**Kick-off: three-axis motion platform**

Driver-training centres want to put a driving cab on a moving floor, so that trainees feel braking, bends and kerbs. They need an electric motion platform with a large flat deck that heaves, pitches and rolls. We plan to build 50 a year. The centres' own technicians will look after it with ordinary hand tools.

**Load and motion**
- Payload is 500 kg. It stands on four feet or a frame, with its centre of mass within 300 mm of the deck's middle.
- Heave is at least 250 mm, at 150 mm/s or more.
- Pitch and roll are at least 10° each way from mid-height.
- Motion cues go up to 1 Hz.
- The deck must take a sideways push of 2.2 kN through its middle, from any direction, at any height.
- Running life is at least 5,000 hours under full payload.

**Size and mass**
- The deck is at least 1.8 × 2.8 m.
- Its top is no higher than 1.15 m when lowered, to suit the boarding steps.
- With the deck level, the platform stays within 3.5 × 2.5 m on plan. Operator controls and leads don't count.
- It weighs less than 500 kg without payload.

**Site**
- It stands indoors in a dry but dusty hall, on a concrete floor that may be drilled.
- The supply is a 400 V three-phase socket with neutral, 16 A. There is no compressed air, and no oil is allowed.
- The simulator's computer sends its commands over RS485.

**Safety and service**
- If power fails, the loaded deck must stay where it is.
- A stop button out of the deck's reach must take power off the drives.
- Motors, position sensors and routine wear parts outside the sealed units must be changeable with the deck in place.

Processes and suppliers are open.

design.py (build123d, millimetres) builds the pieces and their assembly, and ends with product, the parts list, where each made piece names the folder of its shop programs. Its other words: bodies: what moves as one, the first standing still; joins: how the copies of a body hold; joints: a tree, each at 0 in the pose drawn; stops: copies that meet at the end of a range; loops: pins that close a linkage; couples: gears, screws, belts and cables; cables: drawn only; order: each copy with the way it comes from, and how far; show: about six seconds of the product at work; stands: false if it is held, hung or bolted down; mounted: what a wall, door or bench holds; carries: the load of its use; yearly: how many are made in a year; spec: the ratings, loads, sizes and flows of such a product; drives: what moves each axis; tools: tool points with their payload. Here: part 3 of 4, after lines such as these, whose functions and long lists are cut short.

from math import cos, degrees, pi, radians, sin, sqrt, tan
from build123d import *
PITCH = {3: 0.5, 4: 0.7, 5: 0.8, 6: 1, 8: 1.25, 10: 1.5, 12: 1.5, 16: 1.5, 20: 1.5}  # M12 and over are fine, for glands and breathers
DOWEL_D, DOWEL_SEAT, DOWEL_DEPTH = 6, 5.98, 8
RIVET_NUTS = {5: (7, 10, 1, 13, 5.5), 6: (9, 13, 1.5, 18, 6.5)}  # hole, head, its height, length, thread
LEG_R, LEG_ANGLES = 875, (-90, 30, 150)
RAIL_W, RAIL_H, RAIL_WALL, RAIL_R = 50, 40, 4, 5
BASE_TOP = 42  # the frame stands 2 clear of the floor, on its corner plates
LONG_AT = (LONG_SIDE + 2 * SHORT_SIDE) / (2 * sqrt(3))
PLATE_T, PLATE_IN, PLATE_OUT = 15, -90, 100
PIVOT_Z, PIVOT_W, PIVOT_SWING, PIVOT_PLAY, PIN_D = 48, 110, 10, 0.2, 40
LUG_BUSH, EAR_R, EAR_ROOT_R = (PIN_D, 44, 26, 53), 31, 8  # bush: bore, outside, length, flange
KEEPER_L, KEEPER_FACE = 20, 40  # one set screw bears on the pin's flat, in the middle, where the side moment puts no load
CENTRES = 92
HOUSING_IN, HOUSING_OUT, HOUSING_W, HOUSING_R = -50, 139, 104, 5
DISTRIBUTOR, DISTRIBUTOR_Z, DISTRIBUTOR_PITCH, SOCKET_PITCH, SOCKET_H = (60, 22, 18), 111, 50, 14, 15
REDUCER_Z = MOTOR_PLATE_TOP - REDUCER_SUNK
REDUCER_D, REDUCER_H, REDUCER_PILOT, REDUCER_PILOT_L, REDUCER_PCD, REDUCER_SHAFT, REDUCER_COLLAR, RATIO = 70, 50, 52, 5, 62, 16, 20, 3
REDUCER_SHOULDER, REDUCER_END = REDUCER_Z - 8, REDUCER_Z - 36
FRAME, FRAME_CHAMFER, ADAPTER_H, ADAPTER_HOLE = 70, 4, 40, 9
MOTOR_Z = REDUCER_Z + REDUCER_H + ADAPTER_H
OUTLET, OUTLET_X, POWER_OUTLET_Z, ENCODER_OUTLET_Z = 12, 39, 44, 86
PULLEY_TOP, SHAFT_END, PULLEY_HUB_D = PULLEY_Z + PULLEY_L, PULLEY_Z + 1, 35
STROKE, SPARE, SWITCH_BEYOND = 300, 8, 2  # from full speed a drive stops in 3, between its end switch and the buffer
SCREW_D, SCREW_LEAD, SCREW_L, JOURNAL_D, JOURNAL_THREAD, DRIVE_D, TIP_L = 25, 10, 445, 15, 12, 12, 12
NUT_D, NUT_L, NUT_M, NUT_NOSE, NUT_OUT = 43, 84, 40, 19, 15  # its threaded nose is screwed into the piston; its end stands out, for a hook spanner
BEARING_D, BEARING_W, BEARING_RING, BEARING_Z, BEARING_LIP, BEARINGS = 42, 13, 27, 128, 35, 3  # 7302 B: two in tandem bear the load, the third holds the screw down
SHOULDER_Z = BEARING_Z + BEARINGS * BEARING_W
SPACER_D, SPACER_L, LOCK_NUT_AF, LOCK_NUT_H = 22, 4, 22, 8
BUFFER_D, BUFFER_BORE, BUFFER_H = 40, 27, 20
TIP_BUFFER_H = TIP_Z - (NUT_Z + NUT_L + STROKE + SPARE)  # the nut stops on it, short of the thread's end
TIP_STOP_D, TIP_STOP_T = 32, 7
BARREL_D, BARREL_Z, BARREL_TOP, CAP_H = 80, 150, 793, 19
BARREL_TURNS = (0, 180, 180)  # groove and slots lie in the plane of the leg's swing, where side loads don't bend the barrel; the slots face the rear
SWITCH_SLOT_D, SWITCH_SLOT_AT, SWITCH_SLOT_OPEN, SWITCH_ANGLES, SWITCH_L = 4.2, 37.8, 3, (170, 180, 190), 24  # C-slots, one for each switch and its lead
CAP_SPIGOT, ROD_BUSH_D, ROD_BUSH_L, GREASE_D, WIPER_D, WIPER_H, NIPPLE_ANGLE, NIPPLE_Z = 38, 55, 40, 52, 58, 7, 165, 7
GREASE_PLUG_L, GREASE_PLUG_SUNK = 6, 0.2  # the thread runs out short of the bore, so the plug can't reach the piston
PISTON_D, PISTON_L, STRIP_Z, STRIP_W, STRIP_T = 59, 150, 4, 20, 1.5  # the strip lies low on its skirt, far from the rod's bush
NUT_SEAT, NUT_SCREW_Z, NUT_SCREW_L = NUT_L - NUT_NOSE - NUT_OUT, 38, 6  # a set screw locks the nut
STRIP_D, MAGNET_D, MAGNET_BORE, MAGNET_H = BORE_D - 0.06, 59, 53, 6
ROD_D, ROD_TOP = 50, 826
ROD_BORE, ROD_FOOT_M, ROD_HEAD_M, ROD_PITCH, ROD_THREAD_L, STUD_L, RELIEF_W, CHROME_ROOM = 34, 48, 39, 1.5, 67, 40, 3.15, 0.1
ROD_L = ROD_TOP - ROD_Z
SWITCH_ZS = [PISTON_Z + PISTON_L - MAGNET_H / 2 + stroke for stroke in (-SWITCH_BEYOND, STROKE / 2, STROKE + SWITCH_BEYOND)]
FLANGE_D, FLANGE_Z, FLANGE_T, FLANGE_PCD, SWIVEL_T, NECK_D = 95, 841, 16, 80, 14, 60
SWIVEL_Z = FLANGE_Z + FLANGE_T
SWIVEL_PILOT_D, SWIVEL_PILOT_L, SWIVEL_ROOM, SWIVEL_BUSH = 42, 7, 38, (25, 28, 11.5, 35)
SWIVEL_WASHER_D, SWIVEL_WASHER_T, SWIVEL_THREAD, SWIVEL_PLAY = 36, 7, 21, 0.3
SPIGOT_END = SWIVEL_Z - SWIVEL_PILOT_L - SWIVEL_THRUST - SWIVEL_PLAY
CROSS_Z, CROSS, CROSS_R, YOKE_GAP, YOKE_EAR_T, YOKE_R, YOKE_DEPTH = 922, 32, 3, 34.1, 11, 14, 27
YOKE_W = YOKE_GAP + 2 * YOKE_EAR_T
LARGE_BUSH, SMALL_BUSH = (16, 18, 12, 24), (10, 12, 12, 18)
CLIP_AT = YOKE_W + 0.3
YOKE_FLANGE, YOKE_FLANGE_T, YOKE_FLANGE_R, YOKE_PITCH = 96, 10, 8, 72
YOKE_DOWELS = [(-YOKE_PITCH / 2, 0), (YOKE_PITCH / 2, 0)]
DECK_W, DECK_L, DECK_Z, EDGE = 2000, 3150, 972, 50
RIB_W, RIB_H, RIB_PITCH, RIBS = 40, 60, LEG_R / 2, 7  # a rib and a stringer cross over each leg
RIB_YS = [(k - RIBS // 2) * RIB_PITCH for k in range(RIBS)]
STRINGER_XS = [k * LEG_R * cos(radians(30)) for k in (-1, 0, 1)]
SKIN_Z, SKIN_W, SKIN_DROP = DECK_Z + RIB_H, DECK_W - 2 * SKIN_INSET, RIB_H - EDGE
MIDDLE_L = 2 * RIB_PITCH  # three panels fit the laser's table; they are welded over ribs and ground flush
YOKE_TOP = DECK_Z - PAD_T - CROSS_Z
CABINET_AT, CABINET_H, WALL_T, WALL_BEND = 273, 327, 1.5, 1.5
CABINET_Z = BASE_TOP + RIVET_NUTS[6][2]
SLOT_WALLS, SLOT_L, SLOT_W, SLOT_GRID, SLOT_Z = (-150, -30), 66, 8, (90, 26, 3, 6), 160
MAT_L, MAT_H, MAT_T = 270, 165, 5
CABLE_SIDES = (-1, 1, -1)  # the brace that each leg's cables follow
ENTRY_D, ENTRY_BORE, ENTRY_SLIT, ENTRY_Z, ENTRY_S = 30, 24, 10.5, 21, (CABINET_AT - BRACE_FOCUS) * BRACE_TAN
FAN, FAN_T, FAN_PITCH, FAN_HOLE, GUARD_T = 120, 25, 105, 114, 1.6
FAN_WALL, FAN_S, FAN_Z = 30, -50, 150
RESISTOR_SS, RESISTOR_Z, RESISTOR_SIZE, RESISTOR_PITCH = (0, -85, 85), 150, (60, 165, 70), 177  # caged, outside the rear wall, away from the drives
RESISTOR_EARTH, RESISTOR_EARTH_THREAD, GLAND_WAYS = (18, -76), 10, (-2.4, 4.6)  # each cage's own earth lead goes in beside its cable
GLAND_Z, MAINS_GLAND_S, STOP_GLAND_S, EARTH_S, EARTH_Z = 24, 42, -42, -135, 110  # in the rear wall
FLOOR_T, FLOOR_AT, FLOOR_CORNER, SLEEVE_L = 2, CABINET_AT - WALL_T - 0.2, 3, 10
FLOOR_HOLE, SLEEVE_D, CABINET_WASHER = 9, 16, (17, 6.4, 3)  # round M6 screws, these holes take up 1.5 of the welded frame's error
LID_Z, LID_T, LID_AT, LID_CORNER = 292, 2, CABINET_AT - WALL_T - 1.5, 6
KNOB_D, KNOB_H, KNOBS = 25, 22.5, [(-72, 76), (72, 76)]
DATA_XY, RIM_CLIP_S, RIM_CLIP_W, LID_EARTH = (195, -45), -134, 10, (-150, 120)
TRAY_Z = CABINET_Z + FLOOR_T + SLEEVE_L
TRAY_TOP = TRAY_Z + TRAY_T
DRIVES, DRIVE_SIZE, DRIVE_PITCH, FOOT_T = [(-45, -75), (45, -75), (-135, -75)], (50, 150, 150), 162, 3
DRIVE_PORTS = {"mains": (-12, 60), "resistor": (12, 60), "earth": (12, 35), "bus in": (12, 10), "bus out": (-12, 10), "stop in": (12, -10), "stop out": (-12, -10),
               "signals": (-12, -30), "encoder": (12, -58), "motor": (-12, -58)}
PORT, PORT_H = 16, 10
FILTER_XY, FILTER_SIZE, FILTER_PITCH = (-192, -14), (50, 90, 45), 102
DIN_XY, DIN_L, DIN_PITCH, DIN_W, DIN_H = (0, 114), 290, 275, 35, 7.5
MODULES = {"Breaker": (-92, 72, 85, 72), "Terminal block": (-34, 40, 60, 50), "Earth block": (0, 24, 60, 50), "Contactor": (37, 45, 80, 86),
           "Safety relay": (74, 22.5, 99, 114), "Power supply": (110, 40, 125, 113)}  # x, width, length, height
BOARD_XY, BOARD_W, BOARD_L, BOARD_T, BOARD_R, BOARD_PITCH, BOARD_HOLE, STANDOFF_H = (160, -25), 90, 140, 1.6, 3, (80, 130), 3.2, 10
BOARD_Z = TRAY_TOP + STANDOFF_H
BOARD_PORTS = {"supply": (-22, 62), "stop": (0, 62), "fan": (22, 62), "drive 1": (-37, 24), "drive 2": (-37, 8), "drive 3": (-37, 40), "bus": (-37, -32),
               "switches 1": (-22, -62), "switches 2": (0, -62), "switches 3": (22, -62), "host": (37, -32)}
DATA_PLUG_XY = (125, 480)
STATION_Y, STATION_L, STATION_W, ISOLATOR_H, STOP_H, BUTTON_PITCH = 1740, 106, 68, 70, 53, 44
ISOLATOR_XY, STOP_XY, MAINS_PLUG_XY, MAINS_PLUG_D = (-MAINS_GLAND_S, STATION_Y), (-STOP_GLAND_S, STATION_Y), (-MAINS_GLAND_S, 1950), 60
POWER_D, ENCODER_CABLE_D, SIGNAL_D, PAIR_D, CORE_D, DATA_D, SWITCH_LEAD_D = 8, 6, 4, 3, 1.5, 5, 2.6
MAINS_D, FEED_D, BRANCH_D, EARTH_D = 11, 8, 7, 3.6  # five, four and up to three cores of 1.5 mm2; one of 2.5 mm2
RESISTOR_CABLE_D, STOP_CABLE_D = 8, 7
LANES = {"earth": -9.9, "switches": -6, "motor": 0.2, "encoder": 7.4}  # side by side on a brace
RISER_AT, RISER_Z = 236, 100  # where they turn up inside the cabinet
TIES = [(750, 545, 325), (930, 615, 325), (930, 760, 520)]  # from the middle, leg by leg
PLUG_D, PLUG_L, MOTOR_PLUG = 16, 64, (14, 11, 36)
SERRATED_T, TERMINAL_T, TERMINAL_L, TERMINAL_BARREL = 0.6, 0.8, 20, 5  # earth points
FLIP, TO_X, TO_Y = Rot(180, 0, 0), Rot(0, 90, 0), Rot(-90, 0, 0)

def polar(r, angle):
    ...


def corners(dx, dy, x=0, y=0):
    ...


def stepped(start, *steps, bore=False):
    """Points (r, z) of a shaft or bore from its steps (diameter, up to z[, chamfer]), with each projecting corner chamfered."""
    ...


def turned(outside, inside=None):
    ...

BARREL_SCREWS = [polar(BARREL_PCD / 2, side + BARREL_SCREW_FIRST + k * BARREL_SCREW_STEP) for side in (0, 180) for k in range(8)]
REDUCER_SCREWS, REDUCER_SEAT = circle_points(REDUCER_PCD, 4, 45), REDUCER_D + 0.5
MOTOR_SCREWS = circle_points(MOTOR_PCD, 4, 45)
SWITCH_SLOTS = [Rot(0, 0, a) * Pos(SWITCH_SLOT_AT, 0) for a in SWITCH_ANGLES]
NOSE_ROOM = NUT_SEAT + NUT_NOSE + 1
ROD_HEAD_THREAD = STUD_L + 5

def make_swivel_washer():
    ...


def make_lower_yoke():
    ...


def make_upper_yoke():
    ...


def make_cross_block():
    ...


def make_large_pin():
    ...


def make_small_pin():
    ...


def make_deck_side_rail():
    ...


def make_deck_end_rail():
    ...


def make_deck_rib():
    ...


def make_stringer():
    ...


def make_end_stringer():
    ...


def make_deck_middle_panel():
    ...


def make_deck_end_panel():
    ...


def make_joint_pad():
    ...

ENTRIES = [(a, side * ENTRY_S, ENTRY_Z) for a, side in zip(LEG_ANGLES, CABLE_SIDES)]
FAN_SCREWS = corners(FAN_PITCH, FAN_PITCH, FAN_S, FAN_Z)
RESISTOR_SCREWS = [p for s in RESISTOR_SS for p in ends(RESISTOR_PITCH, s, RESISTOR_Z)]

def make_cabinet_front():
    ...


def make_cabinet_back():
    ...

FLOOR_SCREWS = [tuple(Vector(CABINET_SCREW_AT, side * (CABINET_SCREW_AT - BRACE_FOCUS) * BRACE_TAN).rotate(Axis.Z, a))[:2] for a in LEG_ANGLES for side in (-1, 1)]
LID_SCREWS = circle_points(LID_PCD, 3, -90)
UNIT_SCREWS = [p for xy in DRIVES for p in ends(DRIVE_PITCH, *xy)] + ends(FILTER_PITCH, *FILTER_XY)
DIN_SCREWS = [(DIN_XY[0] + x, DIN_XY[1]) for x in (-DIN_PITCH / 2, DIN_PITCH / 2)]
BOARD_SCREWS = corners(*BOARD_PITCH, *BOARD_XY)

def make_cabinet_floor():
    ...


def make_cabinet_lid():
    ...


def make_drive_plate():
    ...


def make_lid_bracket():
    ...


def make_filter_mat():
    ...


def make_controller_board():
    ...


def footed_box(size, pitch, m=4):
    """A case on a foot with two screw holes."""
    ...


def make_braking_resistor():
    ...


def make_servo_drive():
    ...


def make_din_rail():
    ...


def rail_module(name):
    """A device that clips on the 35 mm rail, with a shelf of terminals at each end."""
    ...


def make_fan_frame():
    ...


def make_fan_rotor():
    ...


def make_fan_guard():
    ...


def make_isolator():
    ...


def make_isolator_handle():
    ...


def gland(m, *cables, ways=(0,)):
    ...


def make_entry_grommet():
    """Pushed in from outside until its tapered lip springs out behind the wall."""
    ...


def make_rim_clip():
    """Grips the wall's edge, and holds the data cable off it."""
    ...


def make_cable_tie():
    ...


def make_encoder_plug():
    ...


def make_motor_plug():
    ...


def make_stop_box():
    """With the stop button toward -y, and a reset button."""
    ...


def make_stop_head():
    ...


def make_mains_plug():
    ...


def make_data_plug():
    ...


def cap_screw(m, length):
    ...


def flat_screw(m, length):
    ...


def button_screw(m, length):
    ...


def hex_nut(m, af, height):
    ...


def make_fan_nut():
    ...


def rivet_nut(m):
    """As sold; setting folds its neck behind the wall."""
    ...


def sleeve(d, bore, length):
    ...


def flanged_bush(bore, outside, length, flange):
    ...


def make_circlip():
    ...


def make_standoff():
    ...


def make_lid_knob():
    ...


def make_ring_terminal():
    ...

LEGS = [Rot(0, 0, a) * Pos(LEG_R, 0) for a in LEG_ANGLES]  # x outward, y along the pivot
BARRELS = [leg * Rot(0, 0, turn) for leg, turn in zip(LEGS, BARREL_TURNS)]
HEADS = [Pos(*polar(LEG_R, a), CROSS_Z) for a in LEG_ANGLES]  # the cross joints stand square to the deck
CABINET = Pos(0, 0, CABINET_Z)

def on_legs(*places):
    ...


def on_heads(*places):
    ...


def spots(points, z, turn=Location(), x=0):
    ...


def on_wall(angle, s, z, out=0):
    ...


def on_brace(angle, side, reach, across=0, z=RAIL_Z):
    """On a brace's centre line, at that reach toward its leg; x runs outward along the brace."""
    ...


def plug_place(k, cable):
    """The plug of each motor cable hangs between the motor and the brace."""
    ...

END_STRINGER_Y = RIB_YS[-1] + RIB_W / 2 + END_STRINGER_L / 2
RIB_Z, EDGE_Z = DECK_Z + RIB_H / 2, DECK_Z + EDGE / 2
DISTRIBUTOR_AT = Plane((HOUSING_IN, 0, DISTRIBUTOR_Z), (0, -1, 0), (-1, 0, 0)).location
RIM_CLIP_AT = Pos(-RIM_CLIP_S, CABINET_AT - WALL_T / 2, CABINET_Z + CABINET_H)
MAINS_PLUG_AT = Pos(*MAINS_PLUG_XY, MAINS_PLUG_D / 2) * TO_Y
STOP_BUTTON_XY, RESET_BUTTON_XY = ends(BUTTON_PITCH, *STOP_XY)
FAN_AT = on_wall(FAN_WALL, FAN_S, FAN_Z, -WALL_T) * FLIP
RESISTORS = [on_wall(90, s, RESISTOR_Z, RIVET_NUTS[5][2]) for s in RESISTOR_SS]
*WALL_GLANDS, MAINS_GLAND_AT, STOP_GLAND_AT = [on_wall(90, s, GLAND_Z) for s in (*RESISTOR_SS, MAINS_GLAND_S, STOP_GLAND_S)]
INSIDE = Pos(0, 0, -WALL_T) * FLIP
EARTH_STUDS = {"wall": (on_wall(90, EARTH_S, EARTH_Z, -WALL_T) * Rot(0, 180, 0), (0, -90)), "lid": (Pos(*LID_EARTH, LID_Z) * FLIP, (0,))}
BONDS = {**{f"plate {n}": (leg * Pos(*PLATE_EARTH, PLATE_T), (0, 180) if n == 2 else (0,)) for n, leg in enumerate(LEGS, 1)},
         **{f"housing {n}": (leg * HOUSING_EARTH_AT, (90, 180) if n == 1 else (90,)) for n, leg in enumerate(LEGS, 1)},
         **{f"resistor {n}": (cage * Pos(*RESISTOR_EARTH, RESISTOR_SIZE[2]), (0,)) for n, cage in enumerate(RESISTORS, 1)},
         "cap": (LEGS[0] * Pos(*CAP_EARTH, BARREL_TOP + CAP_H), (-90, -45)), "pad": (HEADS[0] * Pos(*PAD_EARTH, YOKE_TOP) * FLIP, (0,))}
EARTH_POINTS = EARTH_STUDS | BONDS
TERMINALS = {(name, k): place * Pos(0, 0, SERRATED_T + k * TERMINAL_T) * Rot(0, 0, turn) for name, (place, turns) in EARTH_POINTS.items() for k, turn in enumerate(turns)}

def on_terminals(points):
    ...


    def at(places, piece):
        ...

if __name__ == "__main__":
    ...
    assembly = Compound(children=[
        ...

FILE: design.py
        *at(on_legs(Pos(0, 0, SWIVEL_Z - SWIVEL_PILOT_L) * FLIP, Pos(0, 0, SWIVEL_Z + SWIVEL_T)), flanged_bush(*SWIVEL_BUSH)),  # Swivel bush
        *at(on_legs(Pos(0, 0, SPIGOT_END)), make_swivel_washer()),  # Swivel washer
        *at(on_legs(Pos(0, 0, SPIGOT_END - SWIVEL_WASHER_T) * FLIP), flat_screw(10, 25)),  # Swivel screw
        *at(HEADS, make_lower_yoke()),  # Lower yoke
        *at(on_heads(Pos(-YOKE_GAP / 2, 0) * TO_X, Pos(YOKE_GAP / 2, 0) * TO_X * FLIP), flanged_bush(*LARGE_BUSH)),  # Large bush
        *at(HEADS, make_cross_block()),  # Cross block
        *at(on_heads(TO_X), make_large_pin()),  # Large pin
        *at(on_heads(Pos(0, -YOKE_W / 2 - 0.1) * TO_Y), make_small_pin()),  # Small pin
        *at(on_heads(Pos(0, -YOKE_W / 2 + CLIP_AT - 0.05) * TO_Y), make_circlip()),  # Circlip
        *at(HEADS, make_upper_yoke()),  # Upper yoke
        *at(on_heads(Pos(0, -YOKE_GAP / 2) * TO_Y, Pos(0, YOKE_GAP / 2) * TO_Y * FLIP), flanged_bush(*SMALL_BUSH)),  # Small bush
        *at(on_heads(*spots(corners(YOKE_PITCH, YOKE_PITCH), YOKE_TOP - YOKE_FLANGE_T, FLIP)), cap_screw(10, 20)),  # Yoke screw
        *at(on_heads(*spots(YOKE_DOWELS, YOKE_TOP - DOWEL_DEPTH)), turned(stepped(0, (DOWEL_D, 2 * DOWEL_DEPTH)))),  # Dowel
        *at(on_heads(Pos(0, 0, YOKE_TOP)), make_joint_pad()),  # Joint pad
        *at([Rot(0, 0, a) * Pos(0, (DECK_W - EDGE) / 2, EDGE_Z) for a in (90, -90)], make_deck_side_rail()),  # Deck side rail
        *at([Rot(0, 0, a) * Pos(0, (DECK_L - EDGE) / 2, EDGE_Z) for a in (180, 0)], make_deck_end_rail()),  # Deck end rail
        *at([Pos(0, y, RIB_Z) for y in RIB_YS], make_deck_rib()),  # Deck rib
        *at([Pos(x, y + RIB_PITCH / 2, RIB_Z) * Rot(0, 0, 90) for y in RIB_YS[:-1] for x in STRINGER_XS], make_stringer()),  # Stringer
        *at([Pos(x, y, RIB_Z) * Rot(0, 0, 90) for y in (-END_STRINGER_Y, END_STRINGER_Y) for x in STRINGER_XS], make_end_stringer()),  # End stringer
        Pos(0, -MIDDLE_L / 2, SKIN_Z) * make_deck_middle_panel(),  # Deck middle panel-1
        *at([Rot(0, 0, a) * Pos(0, MIDDLE_L / 2, SKIN_Z) for a in (180, 0)], make_deck_end_panel()),  # Deck end panel
        *at(spots(FLOOR_SCREWS, BASE_TOP), rivet_nut(6)),  # Brace rivet nut
        CABINET * make_cabinet_floor(),  # Cabinet floor-1
        CABINET * make_cabinet_front(),  # Cabinet front-1
        CABINET * make_cabinet_back(),  # Cabinet back-1
        *at([Rot(0, 0, a) * Pos(CABINET_AT - WALL_T, 0, LID_Z - RIVET_NUTS[5][2]) for a in LEG_ANGLES], make_lid_bracket()),  # Lid bracket
        *at(spots(LID_SCREWS, LID_Z - RIVET_NUTS[5][2]), rivet_nut(5)),  # Lid rivet nut
        *at([on_wall(a, 0, SLOT_Z, -WALL_T - MAT_T) for a in SLOT_WALLS], make_filter_mat()),  # Filter mat
        *at([on_wall(*entry) for entry in ENTRIES], make_entry_grommet()),  # Entry grommet
        Pos(0, 0, LID_Z) * make_cabinet_lid(),  # Cabinet lid-1
        *at(spots(LID_SCREWS, LID_Z + LID_T), button_screw(5, 16)),  # Lid screw
        *at(spots(KNOBS, LID_Z + LID_T), make_lid_knob()),  # Lid knob
        *at(spots(KNOBS, LID_Z, FLIP), cap_screw(6, 10)),  # Knob screw
        Pos(*DATA_XY, LID_Z + LID_T) * gland(12, DATA_D),  # Lid gland-1
        Pos(*DATA_XY, LID_Z) * FLIP * hex_nut(12, 17, 5),  # Lid gland nut-1
        RIM_CLIP_AT * make_rim_clip(),  # Rim clip-1

        *at(spots(FLOOR_SCREWS, CABINET_Z + FLOOR_T), sleeve(SLEEVE_D, FLOOR_HOLE, SLEEVE_L)),  # Spacer sleeve
        Pos(0, 0, TRAY_Z) * make_drive_plate(),  # Drive plate-1
        *at(spots(FLOOR_SCREWS, TRAY_TOP), sleeve(*CABINET_WASHER)),  # Cabinet washer
        *at(spots(FLOOR_SCREWS, TRAY_TOP + CABINET_WASHER[2]), cap_screw(6, 40)),  # Cabinet screw
        *at(spots(DRIVES, TRAY_TOP), make_servo_drive()),  # Servo drive
        *at([on_wall(90, s, z) for s, z in RESISTOR_SCREWS], rivet_nut(5)),  # Wall rivet nut
        *at(RESISTORS, make_braking_resistor()),  # Braking resistor
        *at([on_wall(90, s, z, RIVET_NUTS[5][2] + FOOT_T) for s, z in RESISTOR_SCREWS], cap_screw(5, 16)),  # Resistor screw
        Pos(*FILTER_XY, TRAY_TOP) * footed_box(FILTER_SIZE, FILTER_PITCH),  # Mains filter-1
        *at(spots(UNIT_SCREWS, TRAY_TOP + FOOT_T) + spots(DIN_SCREWS, TRAY_TOP + 1), cap_screw(4, 8)),  # Unit screw
        Pos(*DIN_XY, TRAY_TOP) * make_din_rail(),  # Mounting rail-1
        Pos(MODULES["Breaker"][0], DIN_XY[1], TRAY_TOP) * rail_module("Breaker"),  # Breaker-1
        Pos(MODULES["Terminal block"][0], DIN_XY[1], TRAY_TOP) * rail_module("Terminal block"),  # Terminal block-1
        Pos(MODULES["Earth block"][0], DIN_XY[1], TRAY_TOP) * rail_module("Earth block"),  # Earth block-1
        Pos(MODULES["Contactor"][0], DIN_XY[1], TRAY_TOP) * rail_module("Contactor"),  # Contactor-1
        Pos(MODULES["Safety relay"][0], DIN_XY[1], TRAY_TOP) * rail_module("Safety relay"),  # Safety relay-1
        Pos(MODULES["Power supply"][0], DIN_XY[1], TRAY_TOP) * rail_module("Power supply"),  # Power supply-1
        *at(spots(BOARD_SCREWS, TRAY_TOP), make_standoff()),  # Standoff
        Pos(*BOARD_XY, BOARD_Z) * make_controller_board(),  # Controller board-1
        *at(spots(BOARD_SCREWS, BOARD_Z + BOARD_T), cap_screw(3, 6)),  # Board screw
        FAN_AT * make_fan_frame(),  # Fan frame-1
        FAN_AT * make_fan_rotor(),  # Fan rotor-1
        on_wall(FAN_WALL, FAN_S, FAN_Z) * make_fan_guard(),  # Fan guard-1
        *at([on_wall(FAN_WALL, s, z, GUARD_T) for s, z in FAN_SCREWS], button_screw(4, 16)),  # Wall screw
        *at([on_wall(FAN_WALL, s, z, -4) * INSIDE for s, z in FAN_SCREWS], make_fan_nut()),  # Fan nut
        Pos(*ISOLATOR_XY) * make_isolator(),  # Main switch-1
        Pos(*ISOLATOR_XY, ISOLATOR_H + 0.5) * make_isolator_handle(),  # Main switch handle-1
        *at(WALL_GLANDS, gland(20, RESISTOR_CABLE_D, EARTH_D, ways=GLAND_WAYS)),  # Wall gland
        MAINS_GLAND_AT * gland(20, MAINS_D),  # Mains gland-1
        *at([place * INSIDE for place in (*WALL_GLANDS, MAINS_GLAND_AT)], hex_nut(20, 26, 5)),  # Gland nut
        STOP_GLAND_AT * gland(16, STOP_CABLE_D),  # Stop gland-1
        STOP_GLAND_AT * INSIDE * hex_nut(16, 22, 5),  # Stop gland nut-1
        *at([on_wall(90, EARTH_S, EARTH_Z), Pos(*LID_EARTH, LID_Z + LID_T)], button_screw(5, 10)),  # Earth screw
        *at([place for place, _ in EARTH_POINTS.values()], sleeve(10, 5.3, SERRATED_T)),  # Earth washer
        *at(TERMINALS.values(), make_ring_terminal()),  # Earth terminal
        *at(on_terminals(EARTH_STUDS), hex_nut(5, 8, 4.7)),  # Earth nut
        *at(on_terminals(BONDS), cap_screw(5, 10)),  # Bonding screw
        *at([on_brace(a, side, reach) for a, side, ties in zip(LEG_ANGLES, CABLE_SIDES, TIES) for reach in ties], make_cable_tie()),  # Cable tie
        *at([plug_place(k, "motor") for k in range(3)], make_motor_plug()),  # Motor plug
        *at([plug_place(k, "encoder") for k in range(3)], make_encoder_plug()),  # Encoder plug
        *at([plug_place(k, "encoder") * Pos(0, 0, PLUG_L / 2 - 10) for k in range(3)], sleeve(PLUG_D + 2, PLUG_D - 2, 20)),  # Encoder plug ring
        Pos(*STOP_XY) * make_stop_box(),  # Stop station-1
        Pos(*STOP_BUTTON_XY) * make_stop_head(),  # Stop button-1
        Pos(*RESET_BUTTON_XY, 64) * turned(stepped(-10, (18, 1))),  # Reset button-1
        MAINS_PLUG_AT * make_mains_plug(),  # Mains plug-1
        Pos(*DATA_PLUG_XY) * make_data_plug(),  # Data plug-1
    ])


# ---------------------------------------------------------------- product


def names(piece, *numbers):
    return [f"{piece}-{n}" for n in numbers]


def every(piece, count):
    return names(piece, *range(1, count + 1))


PER_LEG = {"Brace": 2, "Bracket screw": 4, "Pivot bush": 2, "Dowel": 2, "Foot screw": 4, "Cover screw": 4, "Tension washer": 4, "Tension screw": 4, "Reducer screw": 4,
           "Motor screw": 4, "Distributor screw": 2, "Bearing outer ring": BEARINGS, "Bearing inner ring": BEARINGS, "Retainer screw": 4, "Barrel screw": len(BARREL_SCREWS),
           "Position switch": 3, "Cap screw": 6, "Flange screw": 6, "Swivel bush": 2, "Large bush": 2, "Small bush": 2, "Yoke screw": 4, "Cable tie": 3,
           "Brace rivet nut": 2}


def of(n, *pieces):
    """The copies of these pieces on leg n."""
    return [f"{piece}-{(n - 1) * PER_LEG.get(piece, 1) + k + 1}" for piece in pieces for k in range(PER_LEG.get(piece, 1))]


def earth_point(name):
    """Its copies, from the metal outward."""
    fastener = f"Bonding screw-{list(BONDS).index(name) + 1}" if name in BONDS else f"Earth nut-{list(EARTH_STUDS).index(name) + 1}"
    return [f"Earth washer-{list(EARTH_POINTS).index(name) + 1}", *[f"Earth terminal-{k + 1}" for k, key in enumerate(TERMINALS) if key[0] == name], fastener]


def point(place, *xyz):
    return [round(v, 3) for v in (place * Pos(*xyz)).position]


def way(place, *xyz):
    return [round(v, 6) for v in (place * Pos(*xyz)).position - place.position]


def made(name, material, finish, **more):
    return {name: {"folder": name.lower().replace(" ", "_"), "material": material, "finish": finish, **more}}


def bought(name, what, finish=None, material=None, grams=None, **more):
    return {name: {"bought": what, **{k: v for k, v in (("finish", finish), ("material", material), ("grams", grams)) if v}, **more}}


def thread(male, d, start, end, pitch=None):
    return {"male": male, "d": d, "pitch": pitch or PITCH[d], "from": list(start), "to": list(end)}


def tapped_holes(d, points, start, end):
    return [thread(False, d, (x, y, start), (x, y, end)) for x, y in points]


STEEL, SHEET, C45, ALLOY, PIN_STEEL = "mild steel S235", "steel DC01", "steel C45", "aluminium 6061-T6", "case-hardening steel 16MnCr5"
EXTRUSION, BRONZE, ACETAL, URETHANE = "aluminium 6063-T6", "phosphor bronze", "acetal (POM)", "polyurethane rubber"
DECK_STEEL = "structural steel S355"  # the payload on four feet between the ribs puts 170 MPa in the skin
BLACK, GLOSS, BLACKENED, ANODISED = "black paint", "#3a3938 gloss paint", "blackened steel", "#1c1c1e anodised"
MOTOR = "AC servo motor 70 frame, 230 V 750 W, 2.39 N m, 3000 rpm, with 24 V holding brake 5 N m and 17-bit absolute encoder"
REDUCER = "planetary reducer 70 frame, 3 to 1, 20 N m, clamp input 14, keyed output 16 for 1300 N radial"
BALL_SCREW = f"ball screw and nut {SCREW_D} x {SCREW_LEAD}, thread {SCREW_L} long, 29 kN, nut with threaded nose"
BEARING = "angular contact ball bearing 7302 B 2RS, 15 x 42 x 13"
FAN_UNIT, ISOLATOR = "axial fan 120 x 120 x 25, 24 V 4 W, 135 m3/h", "enclosed rotary main switch 4-pole, 400 V 25 A, lockable"
STOP_STATION, INLINE_PLUG = "emergency stop button and reset button in a yellow box, 2 NC and 1 NO contacts 24 V 3 A", "in-line circular plug and socket, 7 poles, keyed"

PIECES = {
    **{k: v for name in ("Long rail", "Short rail", "Brace", "Centre rail", "Corner plate", "Deck side rail", "Deck end rail", "Deck rib", "Stringer", "End stringer", "Joint pad")
       for k, v in made(name, STEEL, BLACK).items()},
    **made("Deck middle panel", DECK_STEEL, GLOSS), **made("Deck end panel", DECK_STEEL, GLOSS),
    **made("Pivot bracket", C45, BLACKENED), **made("Pivot lug", C45, BLACKENED), **made("Pivot pin", PIN_STEEL, BLACKENED),
    **made("Belt housing", ALLOY, ANODISED), **made("Belt cover", ALLOY, ANODISED),
    **made("Motor plate", ALLOY, "aluminium"), **made("End washer", C45, BLACKENED), **made("Flange washer", C45, BLACKENED),
    **made("Bearing housing", ALLOY, ANODISED), **made("Bearing retainer", C45, BLACKENED), **made("Bearing spacer", C45, BLACKENED),
    **made("Tip guide", ACETAL, "white plastic"), **made("Tip stop", C45, BLACKENED),
    **made("Barrel", EXTRUSION, "aluminium"), **made("Front cap", ALLOY, ANODISED), **made("Rod bush", BRONZE, "bronze"), **made("Guide key", BRONZE, "bronze"),
    **made("Piston", ALLOY, "aluminium", threads=[
        thread(False, ROD_FOOT_M, (0, 0, PISTON_L), (0, 0, PISTON_L - ROD_THREAD_L), ROD_PITCH), thread(False, NUT_M, (0, 0, NUT_SEAT), (0, 0, NOSE_ROOM), ROD_PITCH)]),
    **made("Rod", C45, "chrome", threads=[thread(True, ROD_FOOT_M, (0, 0, 0), (0, 0, ROD_THREAD_L), ROD_PITCH), thread(False, ROD_HEAD_M, (0, 0, ROD_L), (0, 0, ROD_L - ROD_HEAD_THREAD), ROD_PITCH)]),
    **made("Rod flange", C45, "nickel", threads=[thread(True, ROD_HEAD_M, (0, 0, -STUD_L), (0, 0, 0), ROD_PITCH)]),
    **made("Swivel plate", C45, BLACKENED), **made("Swivel washer", C45, BLACKENED), **made("Lower yoke", C45, BLACKENED), **made("Upper yoke", C45, BLACKENED),
    **made("Cross block", C45, BLACKENED), **made("Large pin", PIN_STEEL, "bright steel"), **made("Small pin", PIN_STEEL, "bright steel"),
    **{k: v for name in ("Cabinet floor", "Cabinet front", "Cabinet back", "Cabinet lid", "Lid bracket") for k, v in made(name, SHEET, BLACK).items()},
    **made("Drive plate", STEEL, "zinc steel"), **made("Filter mat", "foam", "#d8d8d4 foam"), **made("Controller board", "FR4", "green"),
    # Every screw of the legs, the ball nut's nose and both threads of the rod are set in medium threadlocker; the joins name only the threads
    # The cap screws are of class 12.9. Barrel screws are tightened to 10 kN, foot screws to 20: both joints stay shut to 2500 N m,
    # and 0.3 g sideways at full height gives them 1570 and 1680. It pulls a bracket screw with 14 kN; these are tightened to 40.
    **{name: {"bought": size, "finish": BLACKENED} for name, size in {
        "Bracket screw": "ISO4762 M10x35", "Keeper screw": f"ISO4026 M8x{KEEPER_L}", "Foot screw": "ISO4762 M8x35", "Cover screw": "ISO4762 M5x16",
        "Tension screw": "ISO4762 M5x30", "Jack screw": "ISO4762 M4x16", "Short pulley screw": "ISO10642 M5x12", "Long pulley screw": "ISO10642 M5x16",
        "Reducer screw": "ISO10642 M5x20", "Motor screw": "ISO4762 M5x20", "Retainer screw": "ISO4762 M4x16", "Nut screw": f"ISO4026 M6x{NUT_SCREW_L}", "Distributor screw": "ISO4762 M4x25",
        "Tip screw": "ISO4762 M6x16", "Guide key screw": "ISO4762 M4x10", "Barrel screw": "ISO4762 M6x45", "Cap screw": "ISO4762 M4x25", "Flange screw": "ISO4762 M8x30",
        "Swivel screw": "ISO10642 M10x25", "Yoke screw": "ISO4762 M10x20", "Lid screw": "ISO7380 M5x16", "Wall screw": "ISO7380 M4x16"}.items()},
    **{name: {"bought": size} for name, size in {
        "Dowel": "ISO2338 6x16", "Tension washer": "ISO7089 M5", "Knob screw": "ISO4762 M6x10", "Cabinet screw": "ISO4762 M6x40", "Unit screw": "ISO4762 M4x8", "Resistor screw": "ISO4762 M5x16",
        "Board screw": "ISO4762 M3x6", "Fan nut": "ISO10511 M4", "Earth screw": "ISO7380 M5x10", "Earth nut": "ISO4032 M5", "Bonding screw": "ISO4762 M5x10"}.items()},
    **bought("Grease port screw", f"ISO4026 M6x{GREASE_PLUG_L}", "zinc steel"),
    **{k: v for name, m, grip, grams in (("Lid rivet nut", 5, "0.5-3", 2), ("Wall rivet nut", 5, "0.5-3", 2), ("Brace rivet nut", 6, "3-5.5", 4.7)) for _, _, height, length, threaded in [RIVET_NUTS[m]]
       for k, v in bought(name, f"blind rivet nut M{m}, flat head, sheet {grip}, steel", "zinc steel", "zinc steel", grams,
                          threads=tapped_holes(m, [(0, 0)], height - length + threaded, height - length)).items()},
    **{k: v for name, size, grams in (("Pivot bush", LUG_BUSH, 62), ("Swivel bush", SWIVEL_BUSH, 14), ("Large bush", LARGE_BUSH, 6), ("Small bush", SMALL_BUSH, 4))
       for k, v in bought(name, "flanged composite bush {} x {} x {}, flange {}".format(*size), "bronze", "mild steel strip with sintered bronze and PTFE lining", grams).items()},
    **bought("Motor case", MOTOR, "black paint", "aluminium", 1750), **bought("Motor encoder", MOTOR, "#2c2c30 plastic", "pa6", 120), **bought("Motor rotor", MOTOR, "bright steel", "steel", 620),
    **bought("Reducer body", REDUCER, BLACKENED, "steel", 880, threads=tapped_holes(5, REDUCER_SCREWS, 0, 13)),
    **bought("Reducer flange", REDUCER, "aluminium", "aluminium", 340, threads=tapped_holes(5, MOTOR_SCREWS, ADAPTER_H, ADAPTER_H - 15)),
    **bought("Reducer input", REDUCER, "bright steel", "steel", 210),
    **bought("Reducer output", REDUCER, "bright steel", "steel", 235, threads=tapped_holes(5, [(0, 0)], REDUCER_END - REDUCER_Z, REDUCER_END - REDUCER_Z + 12)),
    **bought("Motor pulley", "timing pulley HTD 8M, 24 teeth, 20 mm belt, one flange and hub, bore 16, keyway", BLACKENED, C45, 440),
    **bought("Screw pulley", "timing pulley HTD 8M, 24 teeth, 20 mm belt, no flanges, bore 12, keyway", BLACKENED, C45, 410),
    **bought("Belt", "timing belt round-tooth 8 mm, 20 wide, endless, 376 long, 47 teeth", "black rubber", "rubber", 42, flexible=True),
    **bought("Reducer key", "parallel key DIN6885 A 5 x 5 x 18, steel C45", "bright steel", C45, 3.3), **bought("Screw key", "parallel key DIN6885 A 4 x 4 x 18, steel C45", "bright steel", C45, 2.1),
    **bought("Bearing outer ring", BEARING, "bright steel", "bearing steel", 52), **bought("Bearing inner ring", BEARING, "bright steel", "bearing steel", 28),
    **bought("Lock nut", "bearing lock nut M15 x 1, self-locking", BLACKENED, "steel", 15, threads=[thread(False, JOURNAL_D, (0, 0, 0), (0, 0, LOCK_NUT_H), 1)]),
    **bought("Ball screw", BALL_SCREW, "bright steel", "bearing steel", 1650, threads=[
        thread(True, SCREW_D, (0, 0, 0), (0, 0, SCREW_L), SCREW_LEAD), thread(True, JOURNAL_D, (0, 0, PULLEY_TOP - SHOULDER_Z), (0, 0, PULLEY_TOP - SHOULDER_Z + JOURNAL_THREAD), 1),
        thread(False, 5, (0, 0, SHAFT_END - SHOULDER_Z), (0, 0, SHAFT_END - SHOULDER_Z + 12)), thread(False, 6, (0, 0, SCREW_L + TIP_L), (0, 0, SCREW_L + TIP_L - 15))]),
    **bought("Ball nut", BALL_SCREW, "grey steel", "bearing steel", 570, threads=[
        thread(False, SCREW_D, (0, 0, 0), (0, 0, NUT_L), SCREW_LEAD), thread(True, NUT_M, (0, 0, NUT_L), (0, 0, NUT_L - NUT_NOSE), ROD_PITCH)]),
    **bought("Buffer ring", f"polyurethane buffer ring {BUFFER_D} x {BUFFER_BORE} x {BUFFER_H}, 90 Shore A", "red rubber", URETHANE, 16),
    **bought("Tip buffer", f"polyurethane buffer ring {TIP_STOP_D} x {SCREW_D - 0.6} x {TIP_BUFFER_H}, 90 Shore A", "red rubber", URETHANE, 8.5),
    **bought("Breather", "breather filter M12 x 1.5, sintered bronze", BLACKENED, "brass", 11, threads=[thread(True, 12, (0, 0, 0), (0, 0, -7))]),
    **bought("Guide strip", "piston guide strip 20 x 1.5, bronze-filled PTFE", "brown plastic", "PTFE", 16, flexible=True),
    **bought("Magnet ring", f"ring magnet {MAGNET_D} x {MAGNET_BORE} x {MAGNET_H}, bonded ferrite", "dark grey", "ferrite", 12),
    **bought("Position switch", "magnetic cylinder switch for a 4 mm C-slot, drop-in with clamp screw, PNP 24 V 0.1 A, lead with M8 plug", "black plastic", "pbt", 3),
    **bought("Wiper", f"rod wiper {ROD_D} x {WIPER_D} x {WIPER_H}, NBR in a steel case", "black rubber", "rubber NBR", 10),
    **bought("Grease nipple", "cone-head grease nipple M6, short", "zinc steel", "zinc steel", 3.1, threads=[thread(True, 6, (0, 0, -5.5), (0, 0, 0))]),
    **bought("Circlip", "circlip DIN 471 10 x 1", "blackened spring steel", "spring steel", 0.4),
    **bought("Switch distributor", "sensor distributor box, three M8 sockets, 24 V 2 A, with five-core lead", "black plastic", "pbt", 35),
    **bought("Wall gland", "nylon cable gland M20 x 1.5, with a two-way seal for cables of 8 and 3.6 mm", "black plastic", "pa6", 11, threads=[thread(True, 20, (0, 0, 0), (0, 0, -7))]),
    **bought("Stop gland", "nylon cable gland M16 x 1.5, for cables of 5 to 9 mm", "black plastic", "pa6", 7, threads=[thread(True, 16, (0, 0, 0), (0, 0, -7))]),
    **bought("Stop gland nut", "locknut M16 x 1.5, nylon", "black plastic", "pa6", 2, threads=[thread(False, 16, (0, 0, 0), (0, 0, 5))]),
    **bought("Mains gland", "nylon cable gland M20 x 1.5, for cables of 7 to 13 mm", "black plastic", "pa6", 11, threads=[thread(True, 20, (0, 0, 0), (0, 0, -7))]),
    **bought("Gland nut", "locknut M20 x 1.5, nylon", "black plastic", "pa6", 2, threads=[thread(False, 20, (0, 0, 0), (0, 0, 5))]),
    **bought("Entry grommet", "push-in rubber grommet 30 x 24, for 1.5 mm sheet", "black rubber", "rubber", 4, flexible=True),
    **bought("Lid gland", "nylon cable gland M12 x 1.5, closed on a 5 mm cable", "black plastic", "pa6", 4, threads=[thread(True, 12, (0, 0, 0), (0, 0, -7))]),
    **bought("Lid gland nut", "locknut M12 x 1.5, nylon", "black plastic", "pa6", 1, threads=[thread(False, 12, (0, 0, 0), (0, 0, 5))]),
    **bought("Rim clip", "push-on edge clip with cable grip, for 1.5 mm sheet and a 5 mm cable", "black plastic", "pa66", 1),
    **bought("Lid knob", "ball knob DIN 319 C25, M6, aluminium", "aluminium", "aluminium", 21, threads=[thread(False, 6, (0, 0, 0), (0, 0, 11))]),
    **bought("Spacer sleeve", "spacer sleeve 16 x 9 x 10, plain mild steel", BLACK, STEEL, 11),
    **bought("Cabinet washer", "thick washer DIN 7349 M6, 17 x 3, zinc steel", "zinc steel", "steel", 4.6),
    **bought("Standoff", "brass board pillar M3 x 10, with a stud of 6", "brass", "brass", 2,
             threads=[thread(True, 3, (0, 0, 0), (0, 0, -6)), thread(False, 3, (0, 0, STANDOFF_H), (0, 0, STANDOFF_H - 7))]),
    **bought("Servo drive", "servo drive 230 V 750 W, 5.1 A, 15 A peak, 24 V logic, CANopen, safe torque off, brake output, limit inputs, alarm contact", "dark grey plastic", "aluminium", 1200),
    **bought("Braking resistor", "braking resistor 50 ohm 200 W in a touch-safe cage, with thermal switch, lead and bare M5 earth point", "black paint", "steel", 700,
             threads=tapped_holes(5, [RESISTOR_EARTH], RESISTOR_SIZE[2], RESISTOR_SIZE[2] - RESISTOR_EARTH_THREAD)),
    **bought("Mains filter", "mains filter three-phase and neutral, 400 V 16 A", "zinc steel", "steel", 420),
    **bought("Mounting rail", f"top-hat rail EN 60715 35 x 7.5, {DIN_L} long", "zinc steel", "steel", 100),
    **bought("Breaker", "circuit breaker 4-pole C16, 400 V, rail clip", "light grey plastic", "pa6", 440),
    **bought("Terminal block", "terminal block for three phases, neutral, a 3.15 A fuse and a 24 V loop, 4 mm2, rail clip", "grey plastic", "pa6", 90),
    **bought("Earth block", "earth terminal block, nine ways, 4 mm2, rail clip", "#8db600 plastic", "pa6", 70),
    **bought("Contactor", "contactor 4-pole 25 A 400 V, coil 24 V, rail clip", "dark grey plastic", "pa6", 380),
    **bought("Safety relay", "safety relay two-channel 24 V, monitored reset, 4 contacts 6 A, rail clip", "yellow plastic", "pa6", 190),
    **bought("Power supply", "enclosed power supply 230 V to 24 V 120 W, 5 A, rail clip", "aluminium", "aluminium", 600),
    **bought("Fan frame", FAN_UNIT, "black plastic", "pbt, glass-filled", 102), **bought("Fan rotor", FAN_UNIT, "dark grey plastic", "pbt, glass-filled", 70),
    **bought("Fan guard", "wire finger guard for a 120 fan", "black paint", "steel", 35),
    **bought("Main switch", ISOLATOR, "light grey plastic", "pa6", 280), **bought("Main switch handle", ISOLATOR, "red plastic", "pa6", 15),
    **bought("Earth washer", "serrated lock washer DIN 6798 A, M5", "zinc steel", "spring steel", 0.3),
    **bought("Earth terminal", "ring terminal M5, 2.5 mm2", "tin-plated copper", "copper", 1),
    **bought("Cable tie", "nylon cable tie 4.8 x 250, drawn round a tube", "natural white nylon", "pa66", 1.8),
    **bought("Motor plug", "in-line plug and socket, 6 poles, 250 V 13 A, keyed and latched", "white plastic", "pa66", 9),
    **bought("Encoder plug", INLINE_PLUG, "black plastic", "pa6", 20), **bought("Encoder plug ring", INLINE_PLUG, "nickel", "brass", 15),
    **bought("Stop station", STOP_STATION, "yellow plastic", "abs", 190), **bought("Stop button", STOP_STATION, "red plastic", "pa6", 14),
    **bought("Reset button", STOP_STATION, "blue plastic", "pa6", 3),
    **bought("Mains plug", "mains plug IEC 60309, three-phase, neutral and earth, 400 V 16 A", "red plastic", "pa6", 170), **bought("Data plug", "D-sub plug 9 poles, RS485", "grey plastic", "abs", 25),
}

# The fan's rotor, the main switch's handle and the two buttons move within their bought units; they are listed with the base
BODIES, JOINS, JOINTS, LOOPS, COUPLES, STOPS = {"base": ["Long rail-1"]}, [], [], [], [], []
DECK_FRAME = every("Deck side rail", 2) + every("Deck end rail", 2) + every("Deck rib", RIBS) + every("Stringer", 3 * (RIBS - 1)) + every("End stringer", 6)
BODIES["deck"] = DECK_FRAME + ["Deck middle panel-1"] + every("Deck end panel", 2) + [c for n in (1, 2, 3) for c in of(n, "Joint pad", "Upper yoke", "Small bush", "Yoke screw", "Dowel")]
BODIES["deck"] += earth_point("pad")


def join(kind, first, others):
    JOINS.extend([first, other, kind] for other in others)


# Frames, skin and cabinet are MAG welded; the skin is stitched from below.
for k in range(6):
    join("weld", f"Centre rail-{k + 1}", names("Centre rail", (k + 1) % 6 + 1))
for rail in every("Deck side rail", 2):
    join("weld", rail, every("Deck end rail", 2) + every("Deck rib", RIBS) + ["Deck middle panel-1"] + every("Deck end panel", 2))
for k in range(3 * (RIBS - 1)):
    join("weld", f"Stringer-{k + 1}", names("Deck rib", k // 3 + 1, k // 3 + 2))
for k in range(6):
    join("weld", f"End stringer-{k + 1}", [f"Deck end rail-{k // 3 + 1}", f"Deck rib-{RIBS if k > 2 else 1}"])
join("weld", "Deck middle panel-1", names("Deck rib", 3, 4, 5) + names("Stringer", *range(7, 13)) + every("Deck end panel", 2))
join("weld", "Deck end panel-1", ["Deck end rail-1"] + names("Deck rib", 1, 2, 3) + names("Stringer", *range(1, 7)) + names("End stringer", 1, 2, 3))
join("weld", "Deck end panel-2", ["Deck end rail-2"] + names("Deck rib", 5, 6, 7) + names("Stringer", *range(13, 19)) + names("End stringer", 4, 5, 6))
for n, rib, stringers in ((1, 2, (2, 5)), (2, 5, (12, 15)), (3, 5, (10, 13))):
    join("weld", f"Joint pad-{n}", names("Deck rib", rib) + names("Stringer", *stringers))
join("weld", "Cabinet front-1", ["Cabinet back-1", "Cabinet floor-1", "Lid bracket-1"])
join("weld", "Cabinet back-1", ["Cabinet floor-1"] + names("Lid bracket", 2, 3))
join("weld", "Cabinet floor-1", every("Spacer sleeve", 6))
join("crimp", "Cabinet back-1", every("Wall rivet nut", 6))
join("glue", "Cabinet front-1", every("Filter mat", 2))  # open-cell foam on self-adhesive hook tape, so that they can be changed
join("snap", "Mounting rail-1", [f"{name}-1" for name in MODULES])
join("snap", "Cabinet front-1", ["Entry grommet-1"])
join("snap", "Cabinet back-1", names("Entry grommet", 2, 3))
join("clamp", "Cabinet back-1", ["Rim clip-1"])

for n, leg, head, side in zip((1, 2, 3), LEGS, HEADS, CABLE_SIDES):
    braces = of(n, "Brace")
    join("weld", f"Short rail-{n}", names("Long rail", (n + 1) % 3 + 1, n) + braces)
    join("weld", f"Centre rail-{2 * n - 1}", braces)
    join("weld", f"Corner plate-{n}", braces)
    join("tie", braces[side > 0], of(n, "Cable tie"))
    for sheet, nut in (*zip(braces, of(n, "Brace rivet nut")), (f"Lid bracket-{n}", f"Lid rivet nut-{n}")):
        join("crimp", sheet, [nut])
    join("press", f"Pivot lug-{n}", of(n, "Pivot bush"))
    join("glue", f"Bearing retainer-{n}", of(n, "Buffer ring"))
    join("press", f"Ball screw-{n}", of(n, "Tip buffer"))
    join("press", f"Front cap-{n}", of(n, "Rod bush", "Wiper"))
    join("press", f"Swivel plate-{n}", of(n, "Swivel bush"))
    join("press", f"Lower yoke-{n}", of(n, "Large bush"))
    join("press", f"Upper yoke-{n}", of(n, "Small bush", "Dowel"))
    join("clamp", f"Barrel-{n}", of(n, "Position switch"))
    join("glue", f"Barrel-{n}", of(n, "Grease port screw"))  # in thread sealant, which a key undoes
    join("glue", f"Piston-{n}", of(n, "Magnet ring"))
    join("clamp", f"Reducer input-{n}", of(n, "Motor rotor"))
    join("snap", f"Small pin-{n}", of(n, "Circlip"))

    BODIES |= {
        f"cylinder {n}": of(n, "Barrel", "Pivot lug", "Pivot bush", "Foot screw", "Belt cover", "Cover screw", "Belt housing", "Switch distributor", "Distributor screw", "Breather",
                            "Motor plate", "Jack screw", "Tension washer", "Tension screw", "Reducer screw", "Reducer body", "Reducer flange", "Motor case", "Motor encoder", "Motor screw", "Belt",
                            "Bearing housing", "Bearing outer ring", "Bearing retainer", "Retainer screw", "Buffer ring", "Barrel screw", "Grease port screw", "Position switch",
                            "Front cap", "Cap screw", "Rod bush", "Wiper", "Grease nipple") + earth_point(f"housing {n}") + earth_point("cap") * (n == 1),
        f"rod {n}": of(n, "Rod", "Piston", "Ball nut", "Nut screw", "Guide key", "Guide key screw", "Guide strip", "Magnet ring", "Rod flange", "Flange screw", "Swivel plate", "Swivel bush"),
        f"screw {n}": of(n, "Ball screw", "Bearing inner ring", "Bearing spacer", "Lock nut", "Screw key", "Screw pulley", "Short pulley screw",
                         "Tip buffer", "Tip guide", "Tip stop", "Tip screw", "End washer"),
        f"output {n}": of(n, "Reducer output", "Reducer key", "Motor pulley", "Long pulley screw", "Flange washer"),
        f"rotor {n}": of(n, "Motor rotor", "Reducer input"),
        f"yoke {n}": of(n, "Lower yoke", "Large bush", "Swivel washer", "Swivel screw"),
        f"cross {n}": of(n, "Cross block", "Large pin", "Small pin", "Circlip"),
    }
    centre = point(head, 0, 0, 0)
    JOINTS += [
        {"name": f"pivot {n}", "type": "hinge", "on": "base", "moves": f"cylinder {n}", "at": point(leg, 0, 0, PIVOT_Z), "axis": way(leg, 0, 1, 0), "range": [-PIVOT_SWING, PIVOT_SWING]},
        {"name": f"leg {n}", "type": "slide", "on": f"cylinder {n}", "moves": f"rod {n}", "at": point(leg, 0, 0, BARREL_TOP), "axis": [0, 0, 1], "range": [-SPARE, STROKE + SPARE]},
        {"name": f"screw {n}", "type": "hinge", "on": f"cylinder {n}", "moves": f"screw {n}", "at": point(leg, 0, 0, BEARING_Z + BEARING_W), "axis": [0, 0, 1]},
        {"name": f"output {n}", "type": "hinge", "on": f"cylinder {n}", "moves": f"output {n}", "at": point(leg, CENTRES, 0, REDUCER_Z), "axis": [0, 0, 1]},
        {"name": f"rotor {n}", "type": "hinge", "on": f"cylinder {n}", "moves": f"rotor {n}", "at": point(leg, CENTRES, 0, MOTOR_Z), "axis": [0, 0, 1]},
        {"name": f"swivel {n}", "type": "hinge", "on": f"rod {n}", "moves": f"yoke {n}", "at": point(leg, 0, 0, SWIVEL_Z), "axis": [0, 0, 1]},
        {"name": f"pitch {n}", "type": "hinge", "on": f"yoke {n}", "moves": f"cross {n}", "at": centre, "axis": [1, 0, 0], "range": [-20, 20]},
    ]
    if n == 1:  # all three legs have this hinge; on the other two it closes a loop
        JOINTS.append({"name": "roll", "type": "hinge", "on": "cross 1", "moves": "deck", "at": centre, "axis": [0, 1, 0], "range": [-20, 20]})
    else:
        LOOPS += [{"between": [f"cross {n}", "deck"], "at": point(head, 0, y, 0), "axis": [0, 1, 0]} for y in (-YOKE_W / 2, YOKE_W / 2)]  # one at each bush
    COUPLES += [
        {"follows": f"screw {n}", "drive": f"leg {n}", "ratio": -360 / SCREW_LEAD, "between": of(n, "Ball screw", "Ball nut"), "unit": True},
        {"follows": f"output {n}", "drive": f"screw {n}", "between": of(n, "Motor pulley", "Screw pulley"), "belt": f"Belt-{n}"},
        {"follows": f"rotor {n}", "drive": f"output {n}", "ratio": RATIO, "between": of(n, "Reducer input", "Reducer output"), "unit": True},
    ]
    STOPS += [{"joint": f"leg {n}", "at": -SPARE, "between": of(n, "Ball nut", "Buffer ring")}, {"joint": f"leg {n}", "at": STROKE + SPARE, "between": of(n, "Ball nut", "Tip buffer")}]
    STOPS += [{"joint": f"pivot {n}", "at": angle, "between": of(n, "Pivot lug", "Pivot bracket")} for angle in (-PIVOT_SWING, PIVOT_SWING)]

MOTOR_TORQUE, MOTOR_RPM, EFFICIENCY, PAYLOAD_KG = 2.39, 3000, 0.85, 500
THRUST = round(2 * pi * MOTOR_TORQUE * RATIO * EFFICIENCY / SCREW_LEAD * 1000, -2)
SPEED = round(MOTOR_RPM / 60 / RATIO * SCREW_LEAD)
ABOVE, BELOW, REAR, FRONT = [0, 0, 1], [0, 0, -1], [0, 1, 0], [0, -1, 0]


def via(xyz, heading, place=Location(), body="base"):
    return [body, point(place, *xyz), way(place, *Vector(*heading).normalized())]


def cable(d, through, finish="black rubber"):
    return {"d": d, "finish": finish, "through": through}


def arch(start, end, top, d):
    """Up from one terminal, level at the height top, and down onto another."""
    a, b = Vector(*start[:2], top), Vector(*end[:2], top)
    level, r = (b - a).normalized(), min(4 * d, (b - a).length / 2)
    crown = [a + level * r, b - level * r] if r == 4 * d else [(a + b) / 2]
    return [via(start, (0, 0, 1)), via(a - (0, 0, r), (0, 0, 1)), *[via(p, level) for p in crown], via(b - (0, 0, r), (0, 0, -1)), via(end, (0, 0, -1))]


def wire(start, end, top, d, finish="grey plastic"):
    return cable(d, arch(start, end, top, d), finish)


def drive_port(k, port):
    return DRIVES[k][0] + DRIVE_PORTS[port][0], DRIVES[k][1] + DRIVE_PORTS[port][1], TRAY_TOP + DRIVE_SIZE[2] + PORT_H


def board_port(port):
    return BOARD_XY[0] + BOARD_PORTS[port][0], BOARD_XY[1] + BOARD_PORTS[port][1], BOARD_Z + BOARD_T


def terminal(module, shelf, offset=0):
    """On the front (-1) or rear (1) shelf of a device on the rail, or on its top (0)."""
    x, _, length, h = MODULES[module]
    return x + offset, DIN_XY[1] + shelf * (length / 2 - 9), TRAY_TOP + h - 15 * abs(shelf)


def earth_end(name, k=0, sense=1, body="base"):
    """Where a lead leaves (1) or enters (-1) a ring terminal."""
    return via((0, -TERMINAL_L, TERMINAL_BARREL / 2), (0, -sense, 0), TERMINALS[name, k], body)


def earth_lead(through):
    return cable(EARTH_D, through, "#8db600 plastic")

def homeward(k, lane, d, reach, port=None, top=None):
    """Along the brace under its ties, through the grommet, up, and over to a socket."""
    spot = lambda at_reach, z: on_brace(LEG_ANGLES[k], CABLE_SIDES[k], at_reach, LANES[lane], z)
    lying = [via((0, 0, 0), (-1, 0, 0), spot(r, BASE_TOP + d / 2 + 0.1)) for r in (reach, CABINET_AT + 48)]
    entry = via((0, 0, 0), (-1, 0, 0.3), spot(CABINET_AT, CABINET_Z + ENTRY_Z))
    riser = point(spot(RISER_AT, RISER_Z), 0, 0, 0)
    return [*lying, entry, *(arch(riser, port, top, d) if port else [via(riser, ABOVE)])]


def through_gland(place, end, top, d):
    """In through the rear wall, up, and over to a terminal."""
    return [via((0, 0, 22), BELOW, place), via((0, 0, -8), BELOW, place), *arch(point(place, 0, 4 * d, -8 - 4 * d), end, top, d)]


def switch_leads(k):
    """Down their slots to the distributor; where the slots face the motor, round the barrel's foot."""
    side, cylinder, leads = CABLE_SIDES[k], f"cylinder {k + 1}", []
    on_leg = lambda x, y, z, dx, dy, dz: via((x, side * y, z), (dx, side * dy, dz), LEGS[k], cylinder)
    for j, m in enumerate((2, 1, 0) if side > 0 or not BARREL_TURNS[k] else (0, 1, 2)):  # from the slot that is nearest to the leg's cables
        r = BARREL_D / 2 + 4 + 3 * j
        down_slot = [via((out, 0, z), BELOW, BARRELS[k] * SWITCH_SLOTS[m], cylinder) for out, z in ((0, SWITCH_ZS[m] - SWITCH_L / 2), (0, 230), (r - SWITCH_SLOT_AT, 190))]
        round_foot = [on_leg(*polar(r, a), z, *polar(1, a + 90), -fall) for a, z, fall in ((35, 160, 0.6), (90, 148, 0), (140, 150, 0))] if BARREL_TURNS[k] else []
        socket = on_leg(HOUSING_IN - DISTRIBUTOR[2] / 2, SOCKET_PITCH * (1 - j), DISTRIBUTOR_Z + DISTRIBUTOR[1] / 2 + SOCKET_H, 0, 0, -1)
        leads.append(cable(SWITCH_LEAD_D, [*down_slot, *round_foot, socket]))
    return leads


def leg_cables(k):
    leg, side, cylinder = LEGS[k], CABLE_SIDES[k], f"cylinder {k + 1}"
    plug, motor_plug = plug_place(k, "encoder"), plug_place(k, "motor")
    slack = lambda x, y, z, dx, dy, dz, body="base": via((x, side * y, z), (dx, side * dy, dz), leg, body)
    outlet = CENTRES + OUTLET_X + 1
    power = [slack(outlet, 0, MOTOR_Z + POWER_OUTLET_Z, 0.1, 0.1, -1, cylinder)]
    encoder = [slack(outlet, 0, MOTOR_Z + ENCODER_OUTLET_Z, 0.1, 0.35, -1, cylinder)]
    if k == 0:
        power += [slack(128, 40, 175, -0.4, 0.45, -0.8, cylinder), slack(55, 63, 115, -0.8, 0.2, -0.55)]
        encoder += [slack(105, 48, 221, -0.5, 0.3, -0.8, cylinder)]
        power_tail, tail, joins_at = slack(-88, 160, 48, -0.6, 0.8, 0.05), slack(-92, 178, 58, -0.45, 0.88, -0.1), TIES[k][0] - 8
    else:
        power += [slack(140, 50, 150, 0, 0.55, -0.8, cylinder)]
        encoder += [slack(130, 45, 210, 0, 0.5, -0.85, cylinder)]
        power_tail, tail, joins_at = slack(140, 205, 52, 0, 1, -0.15), slack(150, 225, 62, 0.1, 1, -0.3), TIES[k][0] + 35
    switches = [via((0, 0, DISTRIBUTOR[2]), ABOVE, leg * DISTRIBUTOR_AT, cylinder), slack(-135, 85, 62, -0.25, 1, -0.2)]
    resistor_way, earth_way = [WALL_GLANDS[k] * Pos(x, 0) for x in GLAND_WAYS]
    return [
        cable(POWER_D, power + [via((0, 0, 0), ABOVE, motor_plug)]),
        cable(POWER_D, [via((0, 0, MOTOR_PLUG[2]), ABOVE, motor_plug), power_tail, *homeward(k, "motor", POWER_D, joins_at, drive_port(k, "motor"), 272)]),
        cable(ENCODER_CABLE_D, encoder + [via((0, 0, 0), ABOVE, plug)]),
        cable(ENCODER_CABLE_D, [via((0, 0, PLUG_L), ABOVE, plug), tail, *homeward(k, "encoder", ENCODER_CABLE_D, joins_at, drive_port(k, "encoder"), 286)]),
        *switch_leads(k),
        cable(SIGNAL_D, switches + homeward(k, "switches", SIGNAL_D, 680, board_port(f"switches {k + 1}"), (226, 200, 212)[k])),
        wire(terminal("Contactor", -1, (0, 14, -14)[k]), drive_port(k, "mains"), 250, BRANCH_D),
        earth_lead(arch(terminal("Earth block", -1, (0, 8, -8)[k]), drive_port(k, "earth"), (236, 236, 240)[k], EARTH_D)),
        wire(board_port(f"drive {k + 1}"), drive_port(k, "signals"), (258, 258, 280)[k], SIGNAL_D),
        cable(RESISTOR_CABLE_D, [via((GLAND_WAYS[0], -RESISTOR_SIZE[1] / 2, 52), FRONT, RESISTORS[k]), *through_gland(resistor_way, drive_port(k, "resistor"), 262, RESISTOR_CABLE_D)], "white plastic"),
        cable(PAIR_D, [via((0, -2.5, -8), BELOW, resistor_way), *arch((9 - RESISTOR_SS[k], 215, 100), terminal("Terminal block", 0, (0, 8, -8)[k]), (150, 190, 150)[k], PAIR_D)], "white plastic"),
        earth_lead([earth_end(f"resistor {k + 1}"), *through_gland(earth_way, terminal("Earth block", *((1, 0), (0, 8), (0, -8))[k]), (122, 205, 160)[k], EARTH_D)]),
        earth_lead([earth_end(f"housing {k + 1}", body=cylinder), via((-66, -6, 44), (-0.35, -0.2, -1), leg), via((-75, 6, PLATE_T + 6), (0, 1, -0.35), leg), earth_end(f"plate {k + 1}", sense=-1)]),
    ]


def earth_cables():
    """From the earth block to the wall's stud and the lid, from the stud to the base, up the front leg, and in a hanging loop to the deck."""
    hanging = lambda y, z, heading, body="cylinder 1": via((-6, y - LEG_R, z), heading, body=body)
    on_leg = lambda xyz, heading: via(xyz, heading, LEGS[0], "cylinder 1")
    on_fan_wall = lambda s, z, heading: via((0, 0, 0), heading, on_wall(FAN_WALL, s, z, -16))
    return [
        earth_lead([earth_end("wall", 1), via((30, 255, 153), (-1, -0.5, 0)), via((14, 205, 153), (-0.1, -1, 0)), via((10, 160, 140), (-0.1, -1, -1)), via(terminal("Earth block", 1, 8), BELOW)]),
        earth_lead([earth_end("plate 2", 1), via((-150, 105, PLATE_T + 6), (-1, 0.2, 0), LEGS[1]), via((-205, 116, 42), (-1, 0.3, 0.4), LEGS[1]), *homeward(1, "earth", EARTH_D, 625)[:-1],
                    on_fan_wall(54, 45, (0, 1, 0)), on_fan_wall(75, 66, (1, 0, 0)), via((145, 245, 105), (-0.4, 1, 0)), earth_end("wall", 0, -1)]),
        earth_lead([earth_end("lid"), via((-150, 175, 250), BELOW), via((-150, 180, 160), BELOW), via((-132, 190, 140), (1, 0, 0)), via((-114, 190, 160), ABOVE),
                    *arch((-114, 190, 215), terminal("Earth block", 0), 240, EARTH_D)]),
        earth_lead([earth_end("housing 1", 1, body="cylinder 1"), on_leg((-55, -40, 108), ABOVE), on_leg((-68, -38, 160), ABOVE), on_leg((-38, -20, 260), ABOVE), on_leg((-38, -20, 720), ABOVE),
                    on_leg((-58, -24, 798), ABOVE), earth_end("cap", 1, -1, "cylinder 1")]),
        earth_lead([earth_end("cap", body="cylinder 1"), hanging(72, 795, BELOW), hanging(72, 650, BELOW), hanging(90, 630, REAR), hanging(108, 650, ABOVE),
                    hanging(108, 925, ABOVE, "deck"), earth_end("pad", sense=-1, body="deck")]),
    ]


def over_the_floor(x, d):
    """From a station's front, over the frame's rear rail, to the cabinet."""
    return [via((x, y, z + d / 2), FRONT) for y, z in ((STATION_Y - STATION_L / 2, 14), (1560, 0), (LONG_AT + 150, 0), (LONG_AT - RAIL_W / 2, BASE_TOP + 2), (600, 0), (450, 0))]
